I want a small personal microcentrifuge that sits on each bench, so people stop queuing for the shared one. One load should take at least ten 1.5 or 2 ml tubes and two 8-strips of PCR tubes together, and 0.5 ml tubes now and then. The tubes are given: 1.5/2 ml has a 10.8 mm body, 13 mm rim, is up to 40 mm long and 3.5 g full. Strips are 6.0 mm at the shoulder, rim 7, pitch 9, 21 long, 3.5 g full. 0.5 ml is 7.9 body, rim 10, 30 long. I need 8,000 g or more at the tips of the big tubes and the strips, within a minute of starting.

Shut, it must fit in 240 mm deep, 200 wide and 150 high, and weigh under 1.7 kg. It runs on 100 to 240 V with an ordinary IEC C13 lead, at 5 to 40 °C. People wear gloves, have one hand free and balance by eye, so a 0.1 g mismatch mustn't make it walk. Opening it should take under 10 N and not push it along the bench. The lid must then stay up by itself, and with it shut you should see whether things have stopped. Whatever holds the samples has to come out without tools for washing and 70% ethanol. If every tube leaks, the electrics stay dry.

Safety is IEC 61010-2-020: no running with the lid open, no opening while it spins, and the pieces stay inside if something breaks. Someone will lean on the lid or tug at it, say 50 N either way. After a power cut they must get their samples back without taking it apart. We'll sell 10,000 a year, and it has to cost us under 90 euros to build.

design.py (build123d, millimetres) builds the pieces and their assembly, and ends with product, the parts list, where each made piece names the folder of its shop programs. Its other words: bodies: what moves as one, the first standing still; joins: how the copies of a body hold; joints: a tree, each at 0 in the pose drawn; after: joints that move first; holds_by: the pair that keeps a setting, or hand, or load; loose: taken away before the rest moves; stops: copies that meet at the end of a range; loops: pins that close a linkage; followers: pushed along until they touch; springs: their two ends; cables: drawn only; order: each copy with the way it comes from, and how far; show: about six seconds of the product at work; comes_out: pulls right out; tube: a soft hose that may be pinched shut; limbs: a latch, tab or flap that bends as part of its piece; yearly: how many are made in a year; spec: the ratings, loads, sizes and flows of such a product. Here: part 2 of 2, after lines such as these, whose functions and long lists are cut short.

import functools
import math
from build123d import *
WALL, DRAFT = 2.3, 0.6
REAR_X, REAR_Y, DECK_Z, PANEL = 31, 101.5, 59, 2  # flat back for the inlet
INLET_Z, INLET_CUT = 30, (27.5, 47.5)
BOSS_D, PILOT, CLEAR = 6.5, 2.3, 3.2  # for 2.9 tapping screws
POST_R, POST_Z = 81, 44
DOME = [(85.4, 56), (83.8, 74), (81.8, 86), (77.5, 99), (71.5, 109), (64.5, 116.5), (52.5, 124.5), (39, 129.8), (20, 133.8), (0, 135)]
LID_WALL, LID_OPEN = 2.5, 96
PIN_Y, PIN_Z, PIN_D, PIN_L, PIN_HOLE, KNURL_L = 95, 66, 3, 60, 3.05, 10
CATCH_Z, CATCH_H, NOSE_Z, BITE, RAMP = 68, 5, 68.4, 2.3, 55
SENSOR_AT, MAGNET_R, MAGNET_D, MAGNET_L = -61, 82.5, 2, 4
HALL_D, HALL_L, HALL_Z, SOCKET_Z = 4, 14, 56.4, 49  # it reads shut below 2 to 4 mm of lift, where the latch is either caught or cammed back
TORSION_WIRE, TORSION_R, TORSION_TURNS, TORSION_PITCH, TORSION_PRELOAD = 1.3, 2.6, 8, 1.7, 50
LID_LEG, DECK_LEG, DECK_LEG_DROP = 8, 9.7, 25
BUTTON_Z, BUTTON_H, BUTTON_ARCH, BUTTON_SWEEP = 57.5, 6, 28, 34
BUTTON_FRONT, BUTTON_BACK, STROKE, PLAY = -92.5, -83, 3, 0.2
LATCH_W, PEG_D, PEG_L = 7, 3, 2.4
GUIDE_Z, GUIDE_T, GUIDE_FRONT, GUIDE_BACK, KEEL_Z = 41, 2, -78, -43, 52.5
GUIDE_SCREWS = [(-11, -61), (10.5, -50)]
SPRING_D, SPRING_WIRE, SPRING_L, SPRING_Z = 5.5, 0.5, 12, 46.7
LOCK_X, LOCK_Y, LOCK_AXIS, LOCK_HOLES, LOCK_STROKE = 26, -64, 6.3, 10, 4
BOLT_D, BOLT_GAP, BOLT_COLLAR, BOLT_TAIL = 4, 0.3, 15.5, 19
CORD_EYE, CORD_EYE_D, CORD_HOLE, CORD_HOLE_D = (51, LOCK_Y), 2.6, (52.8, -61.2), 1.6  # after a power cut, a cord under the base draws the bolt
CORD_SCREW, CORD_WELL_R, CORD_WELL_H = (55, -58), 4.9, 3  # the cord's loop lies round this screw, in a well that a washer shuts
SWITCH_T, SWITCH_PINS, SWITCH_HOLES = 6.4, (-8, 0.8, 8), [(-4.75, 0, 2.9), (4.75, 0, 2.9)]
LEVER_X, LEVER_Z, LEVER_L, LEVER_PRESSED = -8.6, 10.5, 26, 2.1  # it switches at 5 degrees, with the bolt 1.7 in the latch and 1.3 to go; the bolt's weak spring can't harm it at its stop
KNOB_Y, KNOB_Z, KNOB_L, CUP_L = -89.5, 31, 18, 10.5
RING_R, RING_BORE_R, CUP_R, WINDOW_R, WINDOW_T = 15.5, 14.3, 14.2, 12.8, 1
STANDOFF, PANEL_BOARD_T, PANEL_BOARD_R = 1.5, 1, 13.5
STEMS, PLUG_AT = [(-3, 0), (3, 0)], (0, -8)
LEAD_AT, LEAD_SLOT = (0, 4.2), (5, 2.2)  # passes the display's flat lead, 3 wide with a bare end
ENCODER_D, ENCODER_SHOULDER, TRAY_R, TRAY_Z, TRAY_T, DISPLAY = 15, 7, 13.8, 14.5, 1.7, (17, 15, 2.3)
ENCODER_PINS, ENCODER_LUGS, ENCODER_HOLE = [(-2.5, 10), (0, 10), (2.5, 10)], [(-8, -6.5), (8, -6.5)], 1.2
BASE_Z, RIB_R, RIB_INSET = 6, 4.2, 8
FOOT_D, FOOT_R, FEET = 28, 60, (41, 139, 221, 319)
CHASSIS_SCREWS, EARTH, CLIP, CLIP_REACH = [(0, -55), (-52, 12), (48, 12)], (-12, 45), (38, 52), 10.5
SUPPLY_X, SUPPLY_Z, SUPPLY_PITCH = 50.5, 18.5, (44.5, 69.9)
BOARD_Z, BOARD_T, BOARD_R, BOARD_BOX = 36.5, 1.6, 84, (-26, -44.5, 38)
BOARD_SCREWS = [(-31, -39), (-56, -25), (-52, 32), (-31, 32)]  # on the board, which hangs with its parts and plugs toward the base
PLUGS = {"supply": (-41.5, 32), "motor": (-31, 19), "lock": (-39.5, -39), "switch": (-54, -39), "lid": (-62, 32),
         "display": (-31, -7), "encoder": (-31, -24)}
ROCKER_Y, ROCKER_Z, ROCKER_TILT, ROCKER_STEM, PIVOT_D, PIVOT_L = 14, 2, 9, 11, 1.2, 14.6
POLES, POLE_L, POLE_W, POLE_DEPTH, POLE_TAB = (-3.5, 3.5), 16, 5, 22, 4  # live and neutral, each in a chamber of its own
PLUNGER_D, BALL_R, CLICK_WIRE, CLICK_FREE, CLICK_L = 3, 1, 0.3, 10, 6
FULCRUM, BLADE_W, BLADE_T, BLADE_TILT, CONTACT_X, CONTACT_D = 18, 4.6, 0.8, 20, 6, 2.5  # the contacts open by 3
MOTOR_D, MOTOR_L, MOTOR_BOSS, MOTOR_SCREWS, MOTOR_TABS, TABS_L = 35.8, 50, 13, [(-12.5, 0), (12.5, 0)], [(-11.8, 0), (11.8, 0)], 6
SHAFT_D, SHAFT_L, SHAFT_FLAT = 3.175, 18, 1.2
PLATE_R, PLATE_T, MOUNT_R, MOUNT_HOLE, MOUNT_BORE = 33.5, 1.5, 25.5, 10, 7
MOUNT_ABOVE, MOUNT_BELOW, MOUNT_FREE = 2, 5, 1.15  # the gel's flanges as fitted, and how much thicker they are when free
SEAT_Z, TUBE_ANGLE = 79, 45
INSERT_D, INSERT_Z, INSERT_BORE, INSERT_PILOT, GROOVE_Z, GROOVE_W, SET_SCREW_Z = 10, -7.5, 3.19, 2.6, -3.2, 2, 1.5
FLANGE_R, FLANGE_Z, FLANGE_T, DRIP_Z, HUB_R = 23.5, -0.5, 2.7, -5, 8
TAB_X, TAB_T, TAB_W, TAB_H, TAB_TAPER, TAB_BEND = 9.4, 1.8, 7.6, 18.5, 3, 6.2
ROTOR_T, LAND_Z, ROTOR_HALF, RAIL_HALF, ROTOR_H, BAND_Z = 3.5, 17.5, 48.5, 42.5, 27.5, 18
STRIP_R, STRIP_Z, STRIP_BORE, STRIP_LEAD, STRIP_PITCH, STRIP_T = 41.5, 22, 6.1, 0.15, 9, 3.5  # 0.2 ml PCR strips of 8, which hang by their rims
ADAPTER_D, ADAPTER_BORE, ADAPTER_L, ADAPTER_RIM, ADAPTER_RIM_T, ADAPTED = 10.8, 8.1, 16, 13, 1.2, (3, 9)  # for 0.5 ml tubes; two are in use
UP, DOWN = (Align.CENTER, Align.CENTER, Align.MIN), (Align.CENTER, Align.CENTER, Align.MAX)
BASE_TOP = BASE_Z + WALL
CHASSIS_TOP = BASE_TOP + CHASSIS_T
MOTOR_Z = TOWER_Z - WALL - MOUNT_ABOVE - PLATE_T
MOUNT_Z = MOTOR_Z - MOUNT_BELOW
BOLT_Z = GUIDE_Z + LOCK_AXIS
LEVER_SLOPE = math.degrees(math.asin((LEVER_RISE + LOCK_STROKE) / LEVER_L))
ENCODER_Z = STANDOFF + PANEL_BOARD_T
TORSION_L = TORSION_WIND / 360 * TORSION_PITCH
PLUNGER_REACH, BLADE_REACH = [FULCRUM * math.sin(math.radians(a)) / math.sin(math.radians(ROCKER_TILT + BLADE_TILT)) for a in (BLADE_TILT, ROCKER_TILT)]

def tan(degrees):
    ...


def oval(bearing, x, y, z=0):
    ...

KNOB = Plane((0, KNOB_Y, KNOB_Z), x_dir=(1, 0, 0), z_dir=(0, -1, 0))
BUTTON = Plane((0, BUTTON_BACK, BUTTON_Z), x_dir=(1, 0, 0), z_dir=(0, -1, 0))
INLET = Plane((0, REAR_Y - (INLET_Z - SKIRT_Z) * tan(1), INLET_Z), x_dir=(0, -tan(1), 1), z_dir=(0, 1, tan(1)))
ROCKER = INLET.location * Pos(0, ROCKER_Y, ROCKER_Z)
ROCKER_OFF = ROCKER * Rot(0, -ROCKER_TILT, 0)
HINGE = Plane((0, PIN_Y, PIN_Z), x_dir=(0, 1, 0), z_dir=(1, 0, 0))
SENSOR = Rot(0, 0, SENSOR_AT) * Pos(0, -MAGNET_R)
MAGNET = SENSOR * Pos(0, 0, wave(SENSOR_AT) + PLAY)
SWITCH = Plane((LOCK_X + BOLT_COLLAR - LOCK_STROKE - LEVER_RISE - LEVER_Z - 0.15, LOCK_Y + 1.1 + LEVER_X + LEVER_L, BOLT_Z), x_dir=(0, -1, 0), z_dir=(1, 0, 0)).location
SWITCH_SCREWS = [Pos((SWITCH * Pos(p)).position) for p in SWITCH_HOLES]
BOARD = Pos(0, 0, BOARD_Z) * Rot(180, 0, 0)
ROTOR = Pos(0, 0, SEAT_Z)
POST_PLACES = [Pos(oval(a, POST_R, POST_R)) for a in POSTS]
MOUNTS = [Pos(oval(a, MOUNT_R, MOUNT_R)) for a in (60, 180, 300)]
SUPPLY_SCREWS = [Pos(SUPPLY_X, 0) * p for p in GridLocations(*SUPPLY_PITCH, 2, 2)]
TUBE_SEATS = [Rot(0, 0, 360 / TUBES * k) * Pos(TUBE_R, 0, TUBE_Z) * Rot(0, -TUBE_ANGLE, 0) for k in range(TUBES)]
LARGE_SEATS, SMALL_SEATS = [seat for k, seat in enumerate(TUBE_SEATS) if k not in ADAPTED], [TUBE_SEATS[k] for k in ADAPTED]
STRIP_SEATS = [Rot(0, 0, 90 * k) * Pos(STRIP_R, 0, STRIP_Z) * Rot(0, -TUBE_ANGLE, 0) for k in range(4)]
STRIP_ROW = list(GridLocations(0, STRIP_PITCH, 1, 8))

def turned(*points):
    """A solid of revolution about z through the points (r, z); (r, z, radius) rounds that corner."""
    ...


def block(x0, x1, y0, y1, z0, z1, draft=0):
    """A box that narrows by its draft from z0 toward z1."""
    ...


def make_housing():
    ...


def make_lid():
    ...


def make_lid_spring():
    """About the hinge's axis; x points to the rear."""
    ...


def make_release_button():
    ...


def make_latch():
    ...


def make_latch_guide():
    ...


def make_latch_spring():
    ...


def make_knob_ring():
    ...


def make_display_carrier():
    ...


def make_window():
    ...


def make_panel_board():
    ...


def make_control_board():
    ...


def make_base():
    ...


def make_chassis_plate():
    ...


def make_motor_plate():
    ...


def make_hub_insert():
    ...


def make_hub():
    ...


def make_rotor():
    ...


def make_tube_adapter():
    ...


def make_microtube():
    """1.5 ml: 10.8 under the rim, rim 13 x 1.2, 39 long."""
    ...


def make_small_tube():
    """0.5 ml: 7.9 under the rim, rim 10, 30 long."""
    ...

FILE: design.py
def make_pcr_strip():
    """8 x 0.2 ml: 6.0 at the shoulder, rim 7, 21 long, cone of 17 degrees."""
    with BuildPart() as strip:
        add(block(-1, 1, -3.5 * STRIP_PITCH, 3.5 * STRIP_PITCH, 0.4, 0.9))
        with Locations(*STRIP_ROW):
            add(turned((0, 1.8), (3.5, 1.8, 0.6), (3.5, 0), (3, 0), (3, -9), (3 - 11 * tan(8.5), -20, 1.2), (0, -20)))
            add(turned((0, 0), (2.6, 0), (2.6, -9), (0.9, -19.3), (0, -19.3)), mode=Mode.SUBTRACT)
    return strip.part


def make_motor():
    r = MOTOR_D / 2
    with BuildPart() as motor:
        add(turned((SHAFT_D / 2 + 0.02, 4.5), (MOTOR_BOSS / 2, 4.5), (MOTOR_BOSS / 2, 0), (r, 0, 0.9), (r, -MOTOR_L), (MOTOR_BOSS / 2, -MOTOR_L),
                   (MOTOR_BOSS / 2, -MOTOR_L - 3), (0, -MOTOR_L - 3), (0, -10), (SHAFT_D / 2 + 0.02, -10)))
        with Locations(*MOTOR_SCREWS):
            Cylinder(1.5, 6, align=DOWN, mode=Mode.SUBTRACT)  # screws may enter by 3
        with Locations(*MOTOR_TABS):
            add(block(-0.2, 0.2, -1.8, 1.8, -MOTOR_L - TABS_L, -MOTOR_L))
    return motor.part


def make_motor_shaft():
    with BuildPart() as shaft:
        add(turned((0, -9.9), (SHAFT_D / 2, -9.9), (SHAFT_D / 2, SHAFT_L - 0.2), (SHAFT_D / 2 - 0.2, SHAFT_L), (0, SHAFT_L)))
        add(block(-2, 2, -2, -SHAFT_FLAT, SHAFT_L - 8, SHAFT_L), mode=Mode.SUBTRACT)
    return shaft.part


def make_mount():
    r, bottom, top = MOUNT_BORE / 2, -MOUNT_FREE * MOUNT_BELOW, PLATE_T + MOUNT_FREE * MOUNT_ABOVE
    return turned((r, bottom), (7, bottom, 0.8), (7, 0), (MOUNT_HOLE / 2, 0), (MOUNT_HOLE / 2, PLATE_T), (7, PLATE_T), (7, top, 0.8), (r, top))


def make_screw(d, length, head, height, point=0.4):
    with BuildPart() as screw:
        add(turned((0, height), (head / 2, height, height / 2), (head / 2, 0), (d / 2, 0), (d / 2, point - length), (d / 2 - 0.4 * point, -length), (0, -length)))
        with Locations((0, 0, height)), PolarLocations(0, 2, angular_range=180):
            Box(head / 2, d / 5, height, mode=Mode.SUBTRACT)
    return screw.part


def make_ring(inside, outside, height):
    return turned((inside / 2, 0), (outside / 2, 0), (outside / 2, height), (inside / 2, height))


def make_pin():
    """Its long point finds the holes and the spring's coil; the knurl, with crests of 3.25, is drawn at its mean size."""
    r, knurl = PIN_D / 2, PIN_HOLE / 2 + 0.04
    return turned((0, 0), (r - 0.7, 0), (r, 1.5), (r, PIN_L - KNURL_L - 0.5), (knurl, PIN_L - KNURL_L), (knurl, PIN_L - 0.3), (r - 0.3, PIN_L), (0, PIN_L))


def make_set_screw():
    with BuildPart() as screw:
        add(turned((0, 0), (1.5, 0), (1.5, -2.65), (1.15, -3), (0, -3)))
        with BuildSketch():
            RegularPolygon(0.75, 6, major_radius=False)
        extrude(amount=-1.17, mode=Mode.SUBTRACT)
    return screw.part


def make_earth_tag():
    with BuildPart() as tag:
        add([make_ring(4.3, 8, 0.8), block(-2, 2, 3, 14, 0, 0.8), block(-2, 2, 8, 14, 0, 3.5)])
    return tag.part


def make_cable_clip(d=5, width=10, t=1.2):
    """The cable runs along y; the screw stands at +x."""
    r, bend, upper, end = (d + t) / 2, 1 + t / 2, 1.5 * t + 0.2, CLIP_REACH + width / 2
    fall = math.degrees(math.asin((r + t / 2 - upper - bend) / (r + bend)))
    x = (r + bend) * math.cos(math.radians(fall))
    with BuildPart() as clip:
        with BuildLine(Plane.XZ) as path:
            Line((end, t / 2), (0, t / 2))
            CenterArc((0, r + t / 2), r, -90, -270 - fall)
            CenterArc((x, upper + bend), bend, 180 - fall, 90 + fall)
            Line((x, upper), (end, upper))
        with BuildSketch(Plane((end, 0, t / 2), x_dir=(0, 1, 0), z_dir=(-1, 0, 0))):
            Rectangle(width, t)
        sweep(path=path.line)
        with Locations((CLIP_REACH, 0)):
            Cylinder(2.2, width, mode=Mode.SUBTRACT)
        fillet(clip.edges().filter_by(Axis.Z).group_by(Axis.X)[-1], 0.4 * width)
    return clip.part


def make_supply():
    with BuildPart() as supply:
        Box(50.8, 76.2, 1.6, align=UP)
        with GridLocations(*SUPPLY_PITCH, 2, 2):
            Hole(CLEAR / 2, 2)
        add([block(-13, 15, -18, 3, 1.6, 25), block(-16, -4, 15, 25, 1.6, 18)])  # transformer, choke
        with Locations((10, 13, 1.6), (9, -24, 1.6), (-9, -24, 1.6)):
            Cylinder(5, 20, align=UP)
        with GridLocations(0, 69, 1, 2):  # mains plug at the rear, 12 V in front
            Box(12, 6, 11, align=UP)
    return supply.part


def pole_chamber():
    """The room round a blade. The tab at +x feeds its knife edge; it lands on an insulating rest at +x, or on the contact of the tab at -x."""
    floor = FULCRUM - POLE_DEPTH
    with BuildPart() as room:
        add(block(-POLE_L / 2, POLE_L / 2, -POLE_W / 2, POLE_W / 2, floor, FULCRUM))
        with BuildSketch(Plane.XZ):
            Polygon((-1, floor), (1, floor), (0, 0), align=None)
        extrude(amount=POLE_W / 2, both=True, mode=Mode.SUBTRACT)
        with Locations(*[Rot(0, s * BLADE_TILT, 0) * Pos(s * CONTACT_X, 0) for s in (-1, 1)]):
            Cylinder(CONTACT_D / 2, -floor, align=DOWN, mode=Mode.SUBTRACT)
    return room.part


def make_inlet():
    """IEC 60320 C14 with switch; its drawer holds a 5 x 20 fuse, T 1.6 A."""
    pins = [(-7, -15.5), (7, -15.5), (0, -11.5)]
    with BuildPart() as inlet:
        for w, h, depth in ((31, 51.5, 3), (INLET_CUT[0] - 0.4, INLET_CUT[1] - 0.4, -24)):
            with BuildSketch():
                RectangleRounded(w, h, 2.3)
            extrude(amount=depth)
        with BuildSketch(Plane.XY.offset(3)):
            Polygon((-12.3, -21.8), (12.3, -21.8), (12.3, -10.2), (7.3, -5.2), (-7.3, -5.2), (-12.3, -10.2), align=None)
        extrude(amount=-16.5, mode=Mode.SUBTRACT)
        add([block(-9.6, 9.6, 7.5, 20.5, -6, 3), block(-12, 12, -3.7, 4.3, 2.5, 3)], mode=Mode.SUBTRACT)
        with Locations(*[(0, ROCKER_Y + y, ROCKER_Z - FULCRUM) for y in POLES]):
            add(pole_chamber(), mode=Mode.SUBTRACT)
        with Locations((0, ROCKER_Y, ROCKER_Z)):
            Cylinder(PIVOT_D / 2 + 0.05, PIVOT_L + PLAY, rotation=(90, 0, 0), mode=Mode.SUBTRACT)
        with Locations(*pins):
            add(block(-1, 1, -2, 2, -14, 1.5))
        with Locations(*pins, *[(x, ROCKER_Y + y) for x in (-POLE_TAB, POLE_TAB) for y in POLES]):
            add(block(-0.4, 0.4, -2.4, 2.4, -32, -24))
        with BuildSketch(Plane.XZ):  # snaps
            Polygon((13.25, -PANEL - 0.1), (14.75, -PANEL - 0.1), (13.25, -PANEL - 7), align=None)
            mirror(about=Plane.YZ)
        extrude(amount=4, both=True)
    return inlet.part


def make_rocker():
    with BuildPart() as rocker:
        with BuildSketch(Plane.XZ):
            Polygon((-8.8, 3.2), (0, 1.8), (8.8, 3.2), (8.2, -3), (-8.2, -3), align=None)
        extrude(amount=6.3, both=True)
        Cylinder(PIVOT_D / 2, PIVOT_L, rotation=(90, 0, 0))
        with Locations(*[(0, y) for y in POLES]):  # each stem holds a spring and its plunger
            Cylinder(POLE_W / 2 - PLAY, ROCKER_STEM, align=DOWN)
            Cylinder(PLUNGER_D / 2 + 0.05, ROCKER_STEM, align=DOWN, mode=Mode.SUBTRACT)
    return rocker.part


def make_rocker_plunger():
    """Its ball sits in the blade's cup. The spring is shortest at dead centre, and past it snaps rocker and blade over."""
    r, top = PLUNGER_D / 2, PLUNGER_REACH - CLICK_L
    with BuildPart() as plunger:
        Sphere(BALL_R)
        add(turned((0, 0), (r, 1.7), (r, top), (0, top)))
    return plunger.part


def make_contact_blade():
    """It rocks on the knife edge in the notch under its cup."""
    end = CONTACT_X + CONTACT_D / 2
    with BuildPart() as blade:
        with BuildSketch(Plane.XZ):
            Polygon((0, 0), (0.6, -0.6), (1.2, 0), (end, 0), (end, BLADE_T), (0, BLADE_T), align=None)
            mirror(about=Plane.YZ)
        extrude(amount=BLADE_W / 2, both=True)
        Cylinder(BALL_R + 0.6, BLADE_REACH, align=UP)
        with Locations((0, 0, BLADE_REACH)):
            Sphere(BALL_R + 0.03, mode=Mode.SUBTRACT)
    return blade.part


def make_solenoid():
    with BuildPart() as frame:
        add(block(-10, 10, -6, 6, 0, 11))
        add(block(-9, 9, -6, 6, 1, 11), mode=Mode.SUBTRACT)
        with GridLocations(LOCK_HOLES, 0, 2, 1):
            Hole(1, 1)
        with Locations(Pos(0, 0, LOCK_AXIS) * Rot(0, 90, 0)):
            Cylinder(4.3, 18)
            add(turned((0, -10), (0.85, -10), (0.85, -4), (2.1, -4), (2.1, 10), (0, 10)), mode=Mode.SUBTRACT)
    return frame.part


def make_lock_bolt():
    """A pulse on one coil lets it spring out, a pulse on the other draws it in; with no current it stays where it is. Its tail carries a collar."""
    r, tip, collar = BOLT_D / 2, LOCK_X - LATCH_W / 2 - 1, -BOLT_COLLAR
    return turned((0, -BOLT_TAIL), (1.5, -BOLT_TAIL), (1.5, 0.7 - BOLT_TAIL), (0.75, 0.7 - BOLT_TAIL), (0.75, collar - 0.6), (3.6, collar - 0.6), (3.6, collar),
                  (0.75, collar), (0.75, -4), (r, -4), (r, tip, 0.6), (0, tip))


LEVER_HINGE = Pos(LEVER_X, 0, LEVER_Z) * Rot(90, 0, 0)


def make_switch():
    with BuildPart() as case:
        Box(19.8, SWITCH_T, 10.2, align=UP)
        with Locations(*[(x, 0) for x in SWITCH_PINS]):
            Box(0.5, 3.2, 6.4, align=DOWN)
        with Locations(*[Pos(p) * Rot(90, 0, 0) for p in SWITCH_HOLES]):
            Cylinder(2.35 / 2, SWITCH_T, mode=Mode.SUBTRACT)
        with Locations(LEVER_HINGE):
            Cylinder(0.65, 3.8, mode=Mode.SUBTRACT)
    return case.part


def make_switch_lever():
    with BuildPart() as lever:
        Cylinder(0.6, 3.6)
        add(block(0, LEVER_L, -0.15, 0.15, -1.8, 1.8))
    return lever.part


def make_encoder():
    with BuildPart() as encoder:
        add([make_ring(ENCODER_D + 2.1, 22, 4), make_ring(12, 22, 1)])
        with Locations(*ENCODER_PINS, *ENCODER_LUGS):
            Cylinder(0.45, 2, align=DOWN)
    return encoder.part


def make_encoder_shaft():
    r, shoulder = ENCODER_D / 2, ENCODER_SHOULDER - ENCODER_Z
    with BuildPart() as shaft:
        add(turned((6, 1.05), (r + 1, 1.05), (r + 1, shoulder), (r, shoulder), (r, 9.2), (r - 0.3, 9.5), (6, 9.5)))
        add(block(-1, 1, r - 0.8, r + 1, shoulder, 10), mode=Mode.SUBTRACT)
    return shaft.part


if __name__ == "__main__":
    knob, flip = KNOB.location, Rot(180, 0, 0)
    lock = Pos(LOCK_X, LOCK_Y, GUIDE_Z) * Rot(0, 0, 180)
    screw, small_screw = make_screw(2.9, 9.5, 5.5, 2.4, 2.3), make_screw(2.2, 13, 4.2, 1.8, 1.8)
    m2, m3, m4, long_m4 = make_screw(2, 4, 4, 1.6), make_screw(3, 5, 5.6, 2.4), make_screw(4, 6, 8, 3.1), make_screw(4, 8, 8, 3.1)
    m3_spring, m4_spring, m4_washer = make_ring(3.6, 6.2, 0.8), make_ring(4.6, 7.6, 0.9), make_ring(4.3, 9, 0.8)
    tube, strip, mount, washer = make_microtube(), make_pcr_strip(), make_mount(), make_ring(3.7, 11, 0.8)
    foot = turned((0, 0), (FOOT_D / 2, 0, 1), (FOOT_D / 2, BASE_Z), (0, BASE_Z))
    assembly = Compound(children=[
        Location() * make_housing(),  # Housing-1
        Location() * make_base(),  # Base-1
        Location() * make_lid(),  # Lid-1
        MAGNET * Cylinder(MAGNET_D / 2, MAGNET_L, align=UP),  # Lid magnet-1
        SENSOR * Pos(0, 0, HALL_Z) * Cylinder(HALL_D / 2, HALL_L, align=DOWN),  # Lid sensor-1
        HINGE.offset(-PIN_L / 2).location * make_pin(),  # Hinge pin-1
        HINGE.location * make_lid_spring(),  # Lid spring-1
        BUTTON.location * make_release_button(),  # Release button-1
        Location() * make_latch(),  # Latch-1
        Location() * make_latch_guide(),  # Latch guide-1
        Pos(0, GUIDE_BACK, SPRING_Z) * Rot(90, 0, 0) * make_latch_spring(),  # Latch spring-1
        *[Pos(*p, GUIDE_Z - GUIDE_T) * flip * screw for p in GUIDE_SCREWS],  # Guide screw
        lock * make_solenoid(),  # Lock solenoid-1
        lock * Pos(0, 0, LOCK_AXIS) * Rot(0, 90, 0) * make_lock_bolt(),  # Lock bolt-1
        *[lock * Pos(x, 0, -GUIDE_T) * flip * make_ring(2.3, 4.4, 0.5) for x in (-LOCK_HOLES / 2, LOCK_HOLES / 2)],  # Solenoid washer
        *[lock * Pos(x, 0, -GUIDE_T - 0.5) * flip * m2 for x in (-LOCK_HOLES / 2, LOCK_HOLES / 2)],  # Solenoid screw
        SWITCH * make_switch(),  # Lock switch-1
        SWITCH * LEVER_HINGE * Rot(0, 0, LEVER_SLOPE) * make_switch_lever(),  # Switch lever-1
        *[p * Pos(0, 0, SWITCH_T / 2) * small_screw for p in SWITCH_SCREWS],  # Switch screw
        BOARD * make_control_board(),  # Control board-1
        *[BOARD * Pos(*p, BOARD_T) * screw for p in BOARD_SCREWS],  # Board screw
        knob * Pos(0, 0, ENCODER_Z) * Rot(0, 180, 0) * make_panel_board(),  # Panel board-1
        knob * Pos(0, 0, ENCODER_Z) * make_encoder(),  # Encoder-1
        knob * Pos(0, 0, ENCODER_Z) * make_encoder_shaft(),  # Encoder shaft-1
        knob * make_knob_ring(),  # Knob ring-1
        knob * make_display_carrier(),  # Display carrier-1
        *[knob * Pos(*p, -2) * flip * small_screw for p in STEMS],  # Carrier screw
        knob * Pos(0, 0, TRAY_Z) * Box(*DISPLAY, align=UP),  # Display-1
        knob * Pos(0, 0, KNOB_L - WINDOW_T) * make_window(),  # Window-1
        Pos(0, 0, MOTOR_Z) * make_motor(),  # Motor-1
        Pos(0, 0, MOTOR_Z) * make_motor_shaft(),  # Motor shaft-1
        Pos(0, 0, MOTOR_Z) * make_motor_plate(),  # Motor plate-1
        *[Pos(*p, MOTOR_Z + PLATE_T) * m3_spring for p in MOTOR_SCREWS],  # Motor washer
        *[Pos(*p, MOTOR_Z + PLATE_T + 0.8) * m3 for p in MOTOR_SCREWS],  # Motor screw, thread lock
        *[p * Pos(0, 0, MOTOR_Z) * mount for p in MOUNTS],  # Gel mount
        *[p * Pos(0, 0, MOUNT_Z) * flip * washer for p in MOUNTS],  # Mount washer
        *[p * Pos(0, 0, MOUNT_Z - 0.8) * flip * screw for p in MOUNTS],  # Mount screw
        ROTOR * make_hub_insert(),  # Hub insert-1
        ROTOR * make_hub(),  # Hub-1
        ROTOR * Pos(0, -SHAFT_FLAT - 3, SET_SCREW_Z) * Rot(90, 0, 0) * make_set_screw(),  # Set screw, thread lock-1
        ROTOR * make_rotor(),  # Rotor-1
        *[ROTOR * seat * tube for seat in LARGE_SEATS],  # Microtube
        *[ROTOR * seat * make_tube_adapter() for seat in SMALL_SEATS],  # Tube adapter
        *[ROTOR * seat * Pos(0, 0, ADAPTER_RIM_T) * make_small_tube() for seat in SMALL_SEATS],  # Small tube
        *[ROTOR * seat * strip for seat in STRIP_SEATS],  # PCR strip
        Pos(0, 0, BASE_TOP) * make_chassis_plate(),  # Chassis plate-1
        *[Pos(*p, BASE_Z) * flip * m4_washer for p in CHASSIS_SCREWS],  # Chassis washer
        *[Pos(*p, BASE_Z - 0.8) * flip * m4_spring for p in CHASSIS_SCREWS],  # Chassis lock washer
        *[Pos(*p, BASE_Z - 1.7) * flip * long_m4 for p in CHASSIS_SCREWS],  # Chassis screw
        Pos(*EARTH, CHASSIS_TOP) * make_earth_tag(),  # Earth tag-1
        Pos(*EARTH, CHASSIS_TOP + 0.8) * m4_spring,  # Earth washer-1
        Pos(*EARTH, CHASSIS_TOP + 1.7) * m4,  # Earth screw-1
        Pos(*CLIP, CHASSIS_TOP) * Pos(-CLIP_REACH, 0) * make_cable_clip(),  # Mains clip-1
        Pos(*CLIP, CHASSIS_TOP + 2.6) * m4_washer,  # Clip washer-1
        Pos(*CLIP, CHASSIS_TOP + 3.4) * long_m4,  # Clip screw-1
        Pos(SUPPLY_X, 0, SUPPLY_Z) * make_supply(),  # Power supply-1
        *[p * Pos(0, 0, SUPPLY_Z + 1.6) * screw for p in SUPPLY_SCREWS],  # Supply screw
        INLET.location * make_inlet(),  # Mains inlet-1
        ROCKER_OFF * make_rocker(),  # Mains rocker-1
        *[ROCKER_OFF * Pos(0, y, -CLICK_L) * make_ring(PLUNGER_D - 2 * CLICK_WIRE, PLUNGER_D, CLICK_L) for y in POLES],  # Rocker spring
        *[ROCKER_OFF * Pos(0, y, -PLUNGER_REACH) * make_rocker_plunger() for y in POLES],  # Rocker plunger
        *[ROCKER * Pos(0, y, -FULCRUM) * Rot(0, BLADE_TILT, 0) * make_contact_blade() for y in POLES],  # Contact blade
        *[p * Pos(0, 0, POST_Z - 2) * flip * screw for p in POST_PLACES],  # Case screw
        Pos(*CORD_SCREW, BASE_Z) * flip * washer,  # Cord washer-1
        Pos(*CORD_SCREW, BASE_Z - 0.8) * flip * screw,  # Cord screw-1
        *[Pos(oval(a, FOOT_R, FOOT_R)) * foot for a in FEET],  # Foot
    ])


def named(piece, count, first=1):
    return [f"{piece}-{k}" for k in range(first, count + 1)]


def made(name, material, finish, **more):
    return {name: {"folder": name.lower().replace(" ", "_"), "material": material, "finish": finish, **more}}


def unit(name, material, finish, grams, **more):
    return {"bought": name, "material": material, "finish": finish, "grams": grams, **more}


def at(place, *point):
    return list((place * Pos(*point)).position)


def way(place, *direction):
    return list(Vector(at(place, *direction)) - place.position)


def put(copies, direction=None, travel=30, **more):
    return {"put": copies if isinstance(copies, list) else [copies], **({"from": direction, "travel": travel} if direction else {}), **more}


def lead(d, colour, *points):
    """A cable through points (x, y, z, its direction there)."""
    return {"d": d, "finish": f"{colour} plastic", "through": [["frame", list(p[:3]), p[3]] for p in points]}


def plug(name, dx=0, dy=0, height=6):
    """Where a lead meets its plug, under the control board."""
    return at(BOARD, PLUGS[name][0] + dx, PLUGS[name][1] + dy, BOARD_T + height)


def act(name, joint, start, end, grip, place, by, curve):
    return {"act": name, "joint": joint, "from": start, "to": end, "grip": grip, "at": place, "hold": "Housing-1", "by": by, "curve": curve, "source": "worked"}


def threads(d, pitch, *spans):
    return [{"male": False, "d": d, "pitch": pitch, "from": a, "to": b} for a, b in spans]


TOP, BELOW, FRONT, REAR, LEFT, RIGHT = [0, 0, 1], [0, 0, -1], [0, -1, 0], [0, 1, 0], [-1, 0, 0], [1, 0, 0]
MOTOR = "brushed DC motor 540, 12 V 30 W, 15000 rpm, with ball bearings, suppression capacitors and a flatted shaft 18 long"
SOLENOID = "latching solenoid bolt with two coils, 12 V 3 W in pulses, frame 20 x 12 x 11, stroke 4, spring 0.8 N"
MICROSWITCH = "subminiature microswitch with long lever 26, 20 x 10, 5 A, 0.3 N, solder"
ENCODER = "hollow-shaft rotary encoder 22 mm, 30 detents, 15 pulses"
MAINS = f"IEC appliance inlet with two-pole switch and fuse, C14, 10 A, snap-in, 2 mm, rocker 4 N, on springs of free length {CLICK_FREE}, 0.51 N/mm"
TUBE_1, STRIP_1 = ROTOR * TUBE_SEATS[0], ROTOR * STRIP_SEATS[3]
SUPPLY_PLUG_Z, TERMINAL_Z = SUPPLY_Z + 11, MOTOR_Z - MOTOR_L - TABS_L
LID_TOP, LID_BACK, RAIL_END = [0, *DOME[-1]], [0, *DOME[6]], at(ROTOR, ROTOR_HALF - 1.2, RAIL_HALF - 3, ROTOR_H - 1.5)
MAINS_CORES = (("brown", -1), ("blue", 1))  # IEC 60320: seen on the pins with earth uppermost, live is on the left
MAINS_POLES = dict(enumerate(POLES, 1))
CLICK_SPRINGS, PLUNGERS, BLADES = [named(piece, len(POLES)) for piece in ("Rocker spring", "Rocker plunger", "Contact blade")]
OPEN, TABS = {"lid": LID_OPEN}, {"right tab": 1, "left tab": -1}
TUBE_WARE, ADAPTERS, SMALL_WARE = named("Microtube", len(LARGE_SEATS)), named("Tube adapter", len(ADAPTED)), named("Small tube", len(ADAPTED))

product = {
    "name": "palm microcentrifuge",
    "yearly": 10000,
    "pieces": {
        **made("Housing", "PC-ABS V0", "#f0f0ee plastic"),
        **made("Base", "ABS V0", "black plastic"),
        **made("Lid", "PC", "#232a3c smoked clear"),
        **made("Lid spring", "stainless spring steel 301", "stainless steel"),
        **made("Release button", "acetal (POM)", "#232833 plastic"),
        **made("Latch", "zinc", "black paint"),
        **made("Latch guide", "ABS V0", "black plastic"),
        **made("Latch spring", "stainless steel 304", "stainless steel"),
        **made("Knob ring", "ABS", "#e2e2e0 plastic"),
        **made("Display carrier", "ABS", "black plastic"),
        **made("Window", "PET", "#08090c clear"),
        **made("Control board", "FR4", "green circuit board"),
        **made("Panel board", "FR4", "green circuit board"),
        **made("Motor plate", "galvanised steel DX51D", "zinc steel"),
        **made("Chassis plate", "mild steel S235", "zinc steel"),
        **made("Hub insert", "brass C360", "brass"),
        **made("Hub", "acetal (POM)", "black plastic"),
        **made("Rotor", "PA6-GF30", "black plastic"),
        **made("Tube adapter", "PP medical", "black plastic"),
        "Motor": unit(MOTOR, "steel", "zinc steel", 158, threads=threads(3, 0.5, *[([*p, 0], [*p, -3]) for p in MOTOR_SCREWS])),
        "Motor shaft": unit(MOTOR, "steel", "steel", 2),
        "Gel mount": unit("silicone gel isolating bush 14 x 7 x 9.6 for a 10 mm hole in 1.5 mm sheet, 13 N/mm", "silicone", "black rubber", 1.1),
        "Power supply": unit("open frame power supply 100 to 240 V to 12 V, 3.75 A, 45 W, 76.2 x 50.8 x 25", "circuit board", "green circuit board", 90),
        "Mains inlet": unit(MAINS, "pa6", "black plastic", 25.2),
        "Mains rocker": unit(MAINS, "pc", "black plastic", 1.5),
        "Rocker spring": unit(MAINS, "stainless spring steel 301", "stainless steel", 0.05),
        "Rocker plunger": unit(MAINS, "pa6", "white plastic", 0.05),
        "Contact blade": unit(MAINS, "brass", "silver", 0.8),
        "Lock solenoid": unit(SOLENOID, "zinc steel", "zinc steel", 10, threads=threads(2, 0.4, *[([x, 0, 0], [x, 0, 1]) for x in (-LOCK_HOLES / 2, LOCK_HOLES / 2)])),
        "Lock bolt": unit(SOLENOID, "nickel-plated steel", "steel", 2),
        "Lid magnet": {"bought": f"MAGNET {MAGNET_D}x{MAGNET_L}", "finish": "black paint"},  # its south pole is down
        "Lid sensor": unit("Hall switch in a barrel 4 x 14 with lead, 3.3 V, unipolar, open drain, on at 6 to 10 mT, off at 4 to 8", "pbt", "black plastic", 0.5),
        "Lock switch": unit(MICROSWITCH, "pbt", "black plastic", 1.8),
        "Switch lever": unit(MICROSWITCH, "stainless steel 301", "stainless steel", 0.2),
        "Encoder": unit(ENCODER, "pbt", "black plastic", 2),
        "Encoder shaft": unit(ENCODER, "acetal", "black plastic", 1),
        "Display": unit("OLED display module 64 x 48 with touch film and flat lead 5 x 0.5, I2C, 3.3 V 0.1 W, 17 x 15 x 2.3", "glass", "black plastic", 1.5),
        "Foot": unit("self-adhesive rubber foot 28 x 6", "rubber", "black rubber", 3.5),
        "Microtube": unit("microtube 1.5 ml with snap cap", "PP", "clear", 1, prop=True),
        "Small tube": unit("microtube 0.5 ml with snap cap", "PP", "clear", 0.5, prop=True),
        "PCR strip": unit("PCR strip 8 x 0.2 ml with caps", "PP", "clear", 1.5, prop=True),
        "Earth tag": unit("ring terminal 1.5 mm2, M4", "copper", "tin", 0.7),
        "Mains clip": unit("nylon P-clip 5 mm, 10 wide, M4, black", "pa6", "black plastic", 0.6, flexible=True),
        "Motor washer": unit("spring lock washer M3, DIN 127 B, 3.1 x 6.2 x 0.8", "zinc steel", "zinc steel", 0.1),
        **{name: unit("spring lock washer M4, DIN 127 B, 4.1 x 7.6 x 0.9", "zinc steel", "zinc steel", 0.2) for name in ("Earth washer", "Chassis lock washer")},
        **{f"{part} washer": unit("large or penny washer ISO7093 M3.5, 11 x 0.8, zinc steel", "steel", "zinc steel", 0.5) for part in ("Mount", "Cord")},
        "Hinge pin": unit(f"knurled hinge pin {PIN_D} x {PIN_L}, straight knurl {KNURL_L} long at one end", "stainless steel 304", "stainless steel", 3.3),
        "Set screw, thread lock": {"bought": "ISO4026 M3x3"},
        "Motor screw, thread lock": {"bought": "ISO7045 M3x5"},
        "Solenoid screw": {"bought": "ISO7045 M2x4"},
        "Solenoid washer": unit("spring lock washer M2, DIN 127 B, 2.1 x 4.4 x 0.5", "zinc steel", "zinc steel", 0.03),
        **{f"{part} screw": {"bought": "TAPPING 2.2x13"} for part in ("Carrier", "Switch")},
        "Earth screw": {"bought": "ISO7045 M4x6"},
        **{f"{part} screw": {"bought": "ISO7045 M4x8"} for part in ("Chassis", "Clip")},
        **{f"{part} washer": {"bought": "ISO7089 M4"} for part in ("Chassis", "Clip")},
        **{f"{part} screw": {"bought": "TAPPING 2.9x9.5"} for part in ("Case", "Guide", "Board", "Supply", "Mount", "Cord")},
    },

    "bodies": {
        "frame": ["Housing-1"],
        "lid": ["Lid-1", "Lid magnet-1"],
        "latch": ["Latch-1", "Release button-1"],
        "bolt": ["Lock bolt-1"],
        "lever": ["Switch lever-1"],
        "ring": ["Knob ring-1", "Encoder shaft-1"],
        "rocker": ["Mains rocker-1", *CLICK_SPRINGS],
        **{f"plunger {k}": [f"Rocker plunger-{k}"] for k in MAINS_POLES},
        **{f"blade {k}": [f"Contact blade-{k}"] for k in MAINS_POLES},
        "spindle": ["Motor shaft-1", "Hub insert-1", "Hub-1", "Set screw, thread lock-1"],
        "rotor": ["Rotor-1", *TUBE_WARE[1:], *ADAPTERS, *SMALL_WARE, *named("PCR strip", 3)],
        "tube": ["Microtube-1"],
        "strip": ["PCR strip-4"],
    },
    "joins": [
        ["Hinge pin-1", "Housing-1", "press"],
        ["Hub-1", "Hub insert-1", "overmould"],
        ["Mains inlet-1", "Housing-1", "snap"],
        ["Lid magnet-1", "Lid-1", "glue"],
        ["Lid sensor-1", "Housing-1", "glue"],
        ["Encoder-1", "Panel board-1", "solder"],
        ["Display-1", "Display carrier-1", "glue"],
        ["Window-1", "Display carrier-1", "glue"],
        *[[foot, "Base-1", "glue"] for foot in named("Foot", 4)],
        *[[ware, "Rotor-1", "rests"] for ware in TUBE_WARE[1:] + ADAPTERS + named("PCR strip", 3)],
        *[[ware, adapter, "rests"] for ware, adapter in zip(SMALL_WARE, ADAPTERS)],
    ],
    "joints": [
        {"name": "release", "type": "slide", "on": "frame", "moves": "latch", "at": [0, LOCK_Y, SPRING_Z], "axis": REAR, "range": [0, STROKE]},
        {"name": "lid", "type": "hinge", "on": "frame", "moves": "lid", "at": [0, PIN_Y, PIN_Z], "axis": LEFT, "range": [0, LID_OPEN],
         "holds_by": ["Latch-1", "Lid-1"]},  # the nose holds it shut until the button is pressed
        {"name": "lock", "type": "slide", "on": "frame", "moves": "bolt", "at": [LOCK_X, LOCK_Y, BOLT_Z], "axis": LEFT, "range": [0, LOCK_STROKE]},
        {"name": "lock switch", "type": "hinge", "on": "frame", "moves": "lever", "at": at(SWITCH * LEVER_HINGE, 0, 0, 0), "axis": way(SWITCH, 0, 1, 0), "range": [0, 9]},
        {"name": "knob", "type": "hinge", "on": "frame", "moves": "ring", "at": list(KNOB.origin), "axis": REAR},
        {"name": "mains", "type": "hinge", "on": "frame", "moves": "rocker", "at": at(ROCKER, 0, 0, 0), "axis": RIGHT, "range": [0, 2 * ROCKER_TILT]},
        *[{"name": f"plunger {k}", "type": "slide", "on": "rocker", "moves": f"plunger {k}", "at": at(ROCKER_OFF, 0, y, -CLICK_L), "axis": way(ROCKER_OFF, 0, 0, 1),
           "range": [0, PLUNGER_REACH + BLADE_REACH - FULCRUM]} for k, y in MAINS_POLES.items()],
        *[{"name": f"blade {k}", "type": "hinge", "on": "frame", "moves": f"blade {k}", "at": at(ROCKER, 0, y, -FULCRUM), "axis": LEFT,
           "range": [0, 2 * BLADE_TILT]} for k, y in MAINS_POLES.items()],
        {"name": "motor", "type": "hinge", "on": "frame", "moves": "spindle", "at": [0, 0, MOTOR_Z], "axis": TOP},
        {"name": "rotor", "type": "slide", "on": "spindle", "moves": "rotor", "at": [0, 0, SEAT_Z], "axis": TOP, "range": [0, 20], "comes_out": True,
         "after": OPEN, "holds_by": ["right tab", "Rotor-1"]},  # both barbs hold it down until the tabs are pinched
        {"name": "tube", "type": "slide", "on": "rotor", "moves": "tube", "at": at(TUBE_1, 0, 0, 0), "axis": way(TUBE_1, 0, 0, 1), "range": [0, 42], "loose": True, "after": OPEN},
        {"name": "strip", "type": "slide", "on": "rotor", "moves": "strip", "at": at(STRIP_1, 0, 0, 0), "axis": way(STRIP_1, 0, 0, 1), "range": [0, 24], "loose": True, "after": OPEN},
    ],
    "limbs": [{"name": name, "of": "Hub-1", "box": [[min(s * (TAB_X - 0.5), s * 13), -4, FLANGE_Z + 0.1], [max(s * (TAB_X - 0.5), s * 13), 4, TAB_H + 1]],
               "at": [s * (TAB_X + TAB_T / 2), 0, SEAT_Z + FLANGE_Z - 0.2], "axis": [0, -s, 0], "range": [0, TAB_BEND], "after": OPEN} for name, s in TABS.items()],
    "stops": [
        {"joint": "release", "at": 0, "between": ["Latch-1", "Latch guide-1"]},
        {"joint": "release", "at": STROKE, "between": ["Latch-1", "Latch guide-1"]},
        {"joint": "lid", "at": 0, "between": ["Lid-1", "Housing-1"]},
        {"joint": "lid", "at": LID_OPEN, "between": ["Lid-1", "Housing-1"]},
        {"joint": "rotor", "at": 0, "between": ["Rotor-1", "Hub insert-1"]},
        *[{"joint": f"blade {k}", "at": end, "between": [f"Contact blade-{k}", "Mains inlet-1"]} for k in MAINS_POLES for end in (0, 2 * BLADE_TILT)],
    ],
    "loops": [{"type": "ball", "between": [f"plunger {k}", f"blade {k}"], "at": at(ROCKER_OFF, 0, y, -PLUNGER_REACH)} for k, y in MAINS_POLES.items()],
    "followers": [
        {"joint": "lock switch", "between": ["Switch lever-1", "Lock bolt-1"], "toward": -1},
        {"joint": "release", "between": ["Latch-1", "Lid-1"], "toward": -1},  # the closing lid cams the nose back
        *[{"joint": tab, "between": [tab, "Rotor-1"], "toward": -1} for tab in TABS],  # the rotor's lips cam the tabs in
    ],
    "springs": [
        {"copy": "Latch spring-1", "from": ["frame", [0, GUIDE_BACK, SPRING_Z]], "to": ["latch", [0, GUIDE_BACK - SPRING_L, SPRING_Z]]},
        {"copy": "Lid spring-1", "from": ["frame", at(HINGE.location * Rot(0, 0, DECK_LEG_DROP), -DECK_LEG, -TORSION_R, -TORSION_L / 2)],
         "to": ["lid", at(HINGE.location, -LID_LEG, TORSION_R, TORSION_L / 2)]},
        *[{"copy": f"Rocker spring-{k}", "from": ["rocker", at(ROCKER_OFF, 0, y, 0)], "to": [f"plunger {k}", at(ROCKER_OFF, 0, y, -CLICK_L)]} for k, y in MAINS_POLES.items()],
    ],
    "cables": [  # each is longer than drawn, so that it can be plugged with the base off
        *[lead(2.4, colour, (*at(INLET.location, 7 * s, -15.5, -32), FRONT), (-2, 58, INLET_Z + 5 + 6 * s, RIGHT), (*at(INLET.location, POLE_TAB, ROCKER_Y + y, -32), REAR))
          for (colour, s), y in zip(MAINS_CORES, POLES)],
        *[lead(2.4, colour, (*at(INLET.location, -POLE_TAB, ROCKER_Y + y, -32), FRONT), *[(CLIP[0] - CLIP_REACH + 1.2 * s, CLIP[1] + y, CHASSIS_TOP + 3.7, FRONT) for y in (5.5, -5.5)],
               (SUPPLY_X - 14 + 3 * s, 43, SUPPLY_PLUG_Z, TOP), (SUPPLY_X + 4 * s, 34.5, SUPPLY_PLUG_Z, BELOW)) for (colour, s), y in zip(MAINS_CORES, POLES)],
        lead(2.4, "green", (*at(INLET.location, 0, -11.5, -32), FRONT), (-28, 56, INLET_Z, LEFT), (-28, 72, 20, RIGHT), (EARTH[0], EARTH[1] + 14, CHASSIS_TOP + 2, FRONT)),
        *[lead(1.8, colour, (SUPPLY_X + s, -34.5, SUPPLY_PLUG_Z, TOP), (34, -40 + s, 32, LEFT), (-28, -46 + s, 32, LEFT), (*plug("supply", -s, 3, 3), REAR))
          for colour, s in (("red", 1.2), ("black", -1.2))],
        lead(1.6, "red", (*plug("motor", 3, 1.3, 3), RIGHT), (-20, -19, 27, BELOW), (-20.5, -4, 15, BELOW), (*MOTOR_TABS[0], TERMINAL_Z + 2, RIGHT)),
        lead(1.6, "black", (*plug("motor", 3, -1.3, 3), RIGHT), (-17, -16, 27, BELOW), (0, -22, 17, RIGHT), (*MOTOR_TABS[1], TERMINAL_Z + 2, REAR)),
        *[lead(1.2, colour, (LOCK_X - 9, LOCK_Y + 4, GUIDE_Z + 8 + s, REAR), (16, -42, 51 + s / 2, REAR), (8, -28 + s, 48, LEFT), (-22, -12, 44 + s, REAR), (-22 + s, 34, 30, BELOW),
               (*plug("lock", 0, 1.5 * s), TOP)) for colour, s in (("yellow", 1.3), ("red", 0), ("black", -1.3))],
        *[lead(1.6, "orange", (*at(SWITCH, x, 0, -6.4), LEFT), (15.5 + s, -33, BOLT_Z - 1, REAR), (23 + s, 5, 47, REAR), (-20, 46 + s, 46, LEFT), (-48 + s, 48.5, 38, BELOW),
               (*plug("switch", s, -3, 3), FRONT)) for x, s in zip(SWITCH_PINS, (1.2, -1.2))],
        lead(1.6, "black", (*at(SENSOR, 0, 0, HALL_Z - HALL_L), BELOW), (*at(SENSOR, 0, 0, 28), BELOW), (*plug("lid"), TOP)),
        lead(2, "grey", (*at(KNOB.location, *LEAD_AT, TRAY_Z), REAR), (*at(KNOB.location, *LEAD_AT, -3), REAR), (-4, -78, 28, REAR), (-22, -45, 27, REAR), (-23, -5, 33, REAR),
             (*plug("display", 2, 0, 1), LEFT)),
        lead(2, "white", (*at(KNOB.location, *PLUG_AT, STANDOFF), REAR), (-28, -50, 21, REAR), (-31, 10, 20, REAR), (*plug("encoder"), TOP)),
        {"d": 1, "finish": "black nylon cord", "through": [  # the manual release; its end, drawn straight, is a loop round the cord screw
            ["bolt", [LOCK_X + BOLT_TAIL - 1, LOCK_Y, BOLT_Z], RIGHT], ["frame", [*CORD_EYE, BOLT_Z - 2], BELOW], ["frame", [*CORD_EYE, GUIDE_Z - GUIDE_T], BELOW],
            ["frame", [*CORD_HOLE, BASE_Z + CORD_WELL_H + WALL], BELOW], ["frame", [*CORD_HOLE, BASE_Z + 1], BELOW]]},
    ],
    "order": [
        put("Housing-1"),
        {"group": "panel", "steps": [put("Panel board-1"), put(["Encoder-1", "Encoder shaft-1"], FRONT), put("Knob ring-1", FRONT)]},
        put("@panel", FRONT),
        {"group": "display", "steps": [put("Display carrier-1"), put("Display-1", FRONT), put("Window-1", FRONT)]},
        put("@display", FRONT),
        put(named("Carrier screw", 2), path=[[0, 15, 0], [0, 0, -40]]),
        {"group": "drive", "steps": [put("Motor plate-1"), put(named("Gel mount", 3), BELOW), put(["Motor-1", "Motor shaft-1"], BELOW),
                                     put(named("Motor washer", 2), TOP), put(named("Motor screw, thread lock", 2), TOP)]},
        put("@drive", BELOW, 90),
        put(named("Mount washer", 3), BELOW, 60),
        put(named("Mount screw", 3), BELOW, 70),
        put("Release button-1", path=[[0, 10, 0], [0, 0, -60]]),
        {"group": "slider", "steps": [put("Latch-1"), put("Latch spring-1", REAR)]},  # a blade holds the spring squeezed until it is in the guide
        {"group": "latch", "steps": [put("Latch guide-1"), put("@slider", TOP, 45), put(["Lock solenoid-1", "Lock bolt-1"], TOP),
                                     put(named("Solenoid washer", 2), BELOW), put(named("Solenoid screw", 2), BELOW),
                                     put(["Lock switch-1", "Switch lever-1"], TOP), put(named("Switch screw", 2), TOP)]},
        put("@latch", path=[[0, 3, 0], [0, 0, -70]]),
        put(named("Guide screw", 2), BELOW, 45),
        put("Lid sensor-1", BELOW, 50),
        put("Control board-1", BELOW, 45),
        put(named("Board screw", 4), BELOW, 45),
        put(["Mains inlet-1", "Mains rocker-1", *CLICK_SPRINGS, *PLUNGERS, *BLADES], way(INLET.location, 0, 0, 1), 40),
        {"group": "base", "steps": [put("Base-1"), put("Chassis plate-1", TOP), *[put(named(f"Chassis {part}", 3), BELOW) for part in ("washer", "lock washer", "screw")],
                                    *[put(f"{piece}-1", TOP) for piece in ("Earth tag", "Earth washer", "Earth screw", "Mains clip", "Clip washer", "Clip screw", "Power supply")],
                                    put(named("Supply screw", 4), TOP), put(named("Foot", 4), BELOW)]},
        put("@base", BELOW, 50),
        put(named("Case screw", 4), BELOW, 55),
        put("Cord washer-1", BELOW),
        put("Cord screw-1", BELOW),
        {"group": "hub", "steps": [put("Hub insert-1"), put("Hub-1", BELOW)]},
        put("@hub", TOP),
        put("Set screw, thread lock-1", path=[way(ROTOR, 0, -10, 0), [0, 0, 30]]),
        put("Rotor-1", TOP),
        *[put(copy, way(ROTOR * seat, 0, 0, 1), 45) for copy, seat in zip(TUBE_WARE + ADAPTERS + SMALL_WARE + named("PCR strip", 4), LARGE_SEATS + 2 * SMALL_SEATS + STRIP_SEATS)],
        put("Lid spring-1", TOP),
        {"group": "lid", "steps": [put("Lid-1"), put("Lid magnet-1", BELOW)]},
        put("@lid", TOP, 60, aside={copy: [0, STROKE, 0] for copy in ("Latch-1", "Release button-1")}),
        put("Hinge pin-1", RIGHT, 85),
    ],
    "spec": {
        "size": [215, 180, 135], "grams": 1500, "volts": 230, "watts": 30, "rpm": 12000,
        "rcf": 10300,
        "mates": [["Rotor-1", "tube 1.5 hole"], ["Rotor-1", "tube 0.2 hole"], ["Rotor-1", "pitch 9"], ["Tube adapter-1", "tube 0.5 hole"]],
        "wetted": ["Microtube-1", "PCR strip-1"], "meets": ["water", "ethanol"], "range_c": [5, 40],
        "loads": [{"on": "Lid-1", "newtons": 50, "way": BELOW, "at": LID_TOP}, {"on": "Lid-1", "newtons": 50, "way": TOP, "at": [0, -DOME[2][0], DOME[2][1]]},
                  {"on": "Release button-1", "newtons": 50, "way": REAR, "at": [0, BUTTON_FRONT, BUTTON_Z]}],
        "acts": [
            act("key press", "mains", 0, 2 * ROCKER_TILT, "Mains rocker-1", at(ROCKER_OFF, 7, 0, 2.9), [*CLICK_SPRINGS, *map(list, zip(PLUNGERS, BLADES))],
                [[0, 4], [4.5, 2.2], [ROCKER_TILT, 0.3], [13.5, -1.5], [2 * ROCKER_TILT, -3.4]]),
            act("press the lid release", "release", 0, STROKE, "Release button-1", [0, BUTTON_FRONT, BUTTON_Z], ["Latch spring-1", ["Latch-1", "Lid-1"]], [[0, 3.3], [BITE, 4.9], [STROKE, 5.4]]),
            act("snap the rotor on", "rotor", 20, 0, "Rotor-1", RAIL_END, [["Rotor-1", "Hub-1"]], [[20, -0.9], [3.1, -0.9], [1.1, 14], [0.8, 4], [0.5, -16], [0, -6]]),
            act("tube into hole", "tube", 42, 0, "Microtube-1", at(TUBE_1, 0, 0, 2.4), [["Microtube-1", "Rotor-1"]], [[42, 0], [20, 0.02], [0, 0.02]]),
            act("strip into its holes", "strip", 24, 0, "PCR strip-4", at(STRIP_1, 0, STRIP_PITCH / 2, 1.8), [["PCR strip-4", "Rotor-1"]], [[24, 0], [10, 0.03], [0, 0.03]]),
            act("swing the lid down", "lid", LID_OPEN, 2.5, "Lid-1", LID_BACK, ["Lid spring-1"], [[LID_OPEN, 0.8], [68, 0], [50, -0.5], [22, 0], [2.5, 0.6]]),
            act("lid latch", "lid", 2.5, 0, "Lid-1", LID_TOP, ["Lid spring-1", "Latch spring-1", ["Lid-1", "Latch-1"]],
                [[2.5, 0.4], [2.4, 0.4], [2.2, 6], [1.3, 10], [1.1, 2.5], [0.15, 2.5], [0, 0.5]]),
            act("knob detent", "knob", 0, 24, "Knob ring-1", at(KNOB.location, RING_R, 0, KNOB_L - 3), ["the encoder's own detent"], [[0, 0], [3, 20], [9, -10], [12, 0], [15, 20], [21, -10], [24, 0]]),
            act("tube from hole", "tube", 0, 42, "Microtube-1", at(TUBE_1, 0, 0, 2.4), [["Microtube-1", "Rotor-1"]], [[0, 0.02], [20, 0.02], [42, 0.01]]),
            act("pinch the rotor's catches", "right tab", 0, TAB_BEND, "Hub-1", at(ROTOR, TAB_X + TAB_T / 2, 0, TAB_H - 0.5), ["Hub-1"], [[0, 2], [TAB_BEND, 9]]),  # and the same on the left tab
            act("lift the rotor off", "rotor", 0, 20, "Rotor-1", RAIL_END, [["Rotor-1", "Hub-1"]],
                [[0, 10], [0.45, 29], [0.8, 4], [3, 0.9], [20, 0.9]]),  # against the barbs; with the tabs pinched right in, only its weight
        ],
    },
    "show": [
        {"move": {"mains": 2 * ROCKER_TILT}, "seconds": 0.2},
        {"light": True, "seconds": 0.2},
        {"move": {"release": STROKE}, "seconds": 0.4},
        {"move": {"lid": LID_OPEN}, "seconds": 1.1},
        {"move": {"release": 0}, "seconds": 0.2},
        {"move": {"tube": 35}, "seconds": 0.5},
        {"move": {"tube": 0}, "seconds": 0.5},
        {"move": {"lid": 0}, "seconds": 1.1},
        {"move": {"knob": 144, "lock": LOCK_STROKE}, "seconds": 0.6},
        {"move": {"motor": 1800}, "seconds": 2.4, "steady": True},
    ],
}
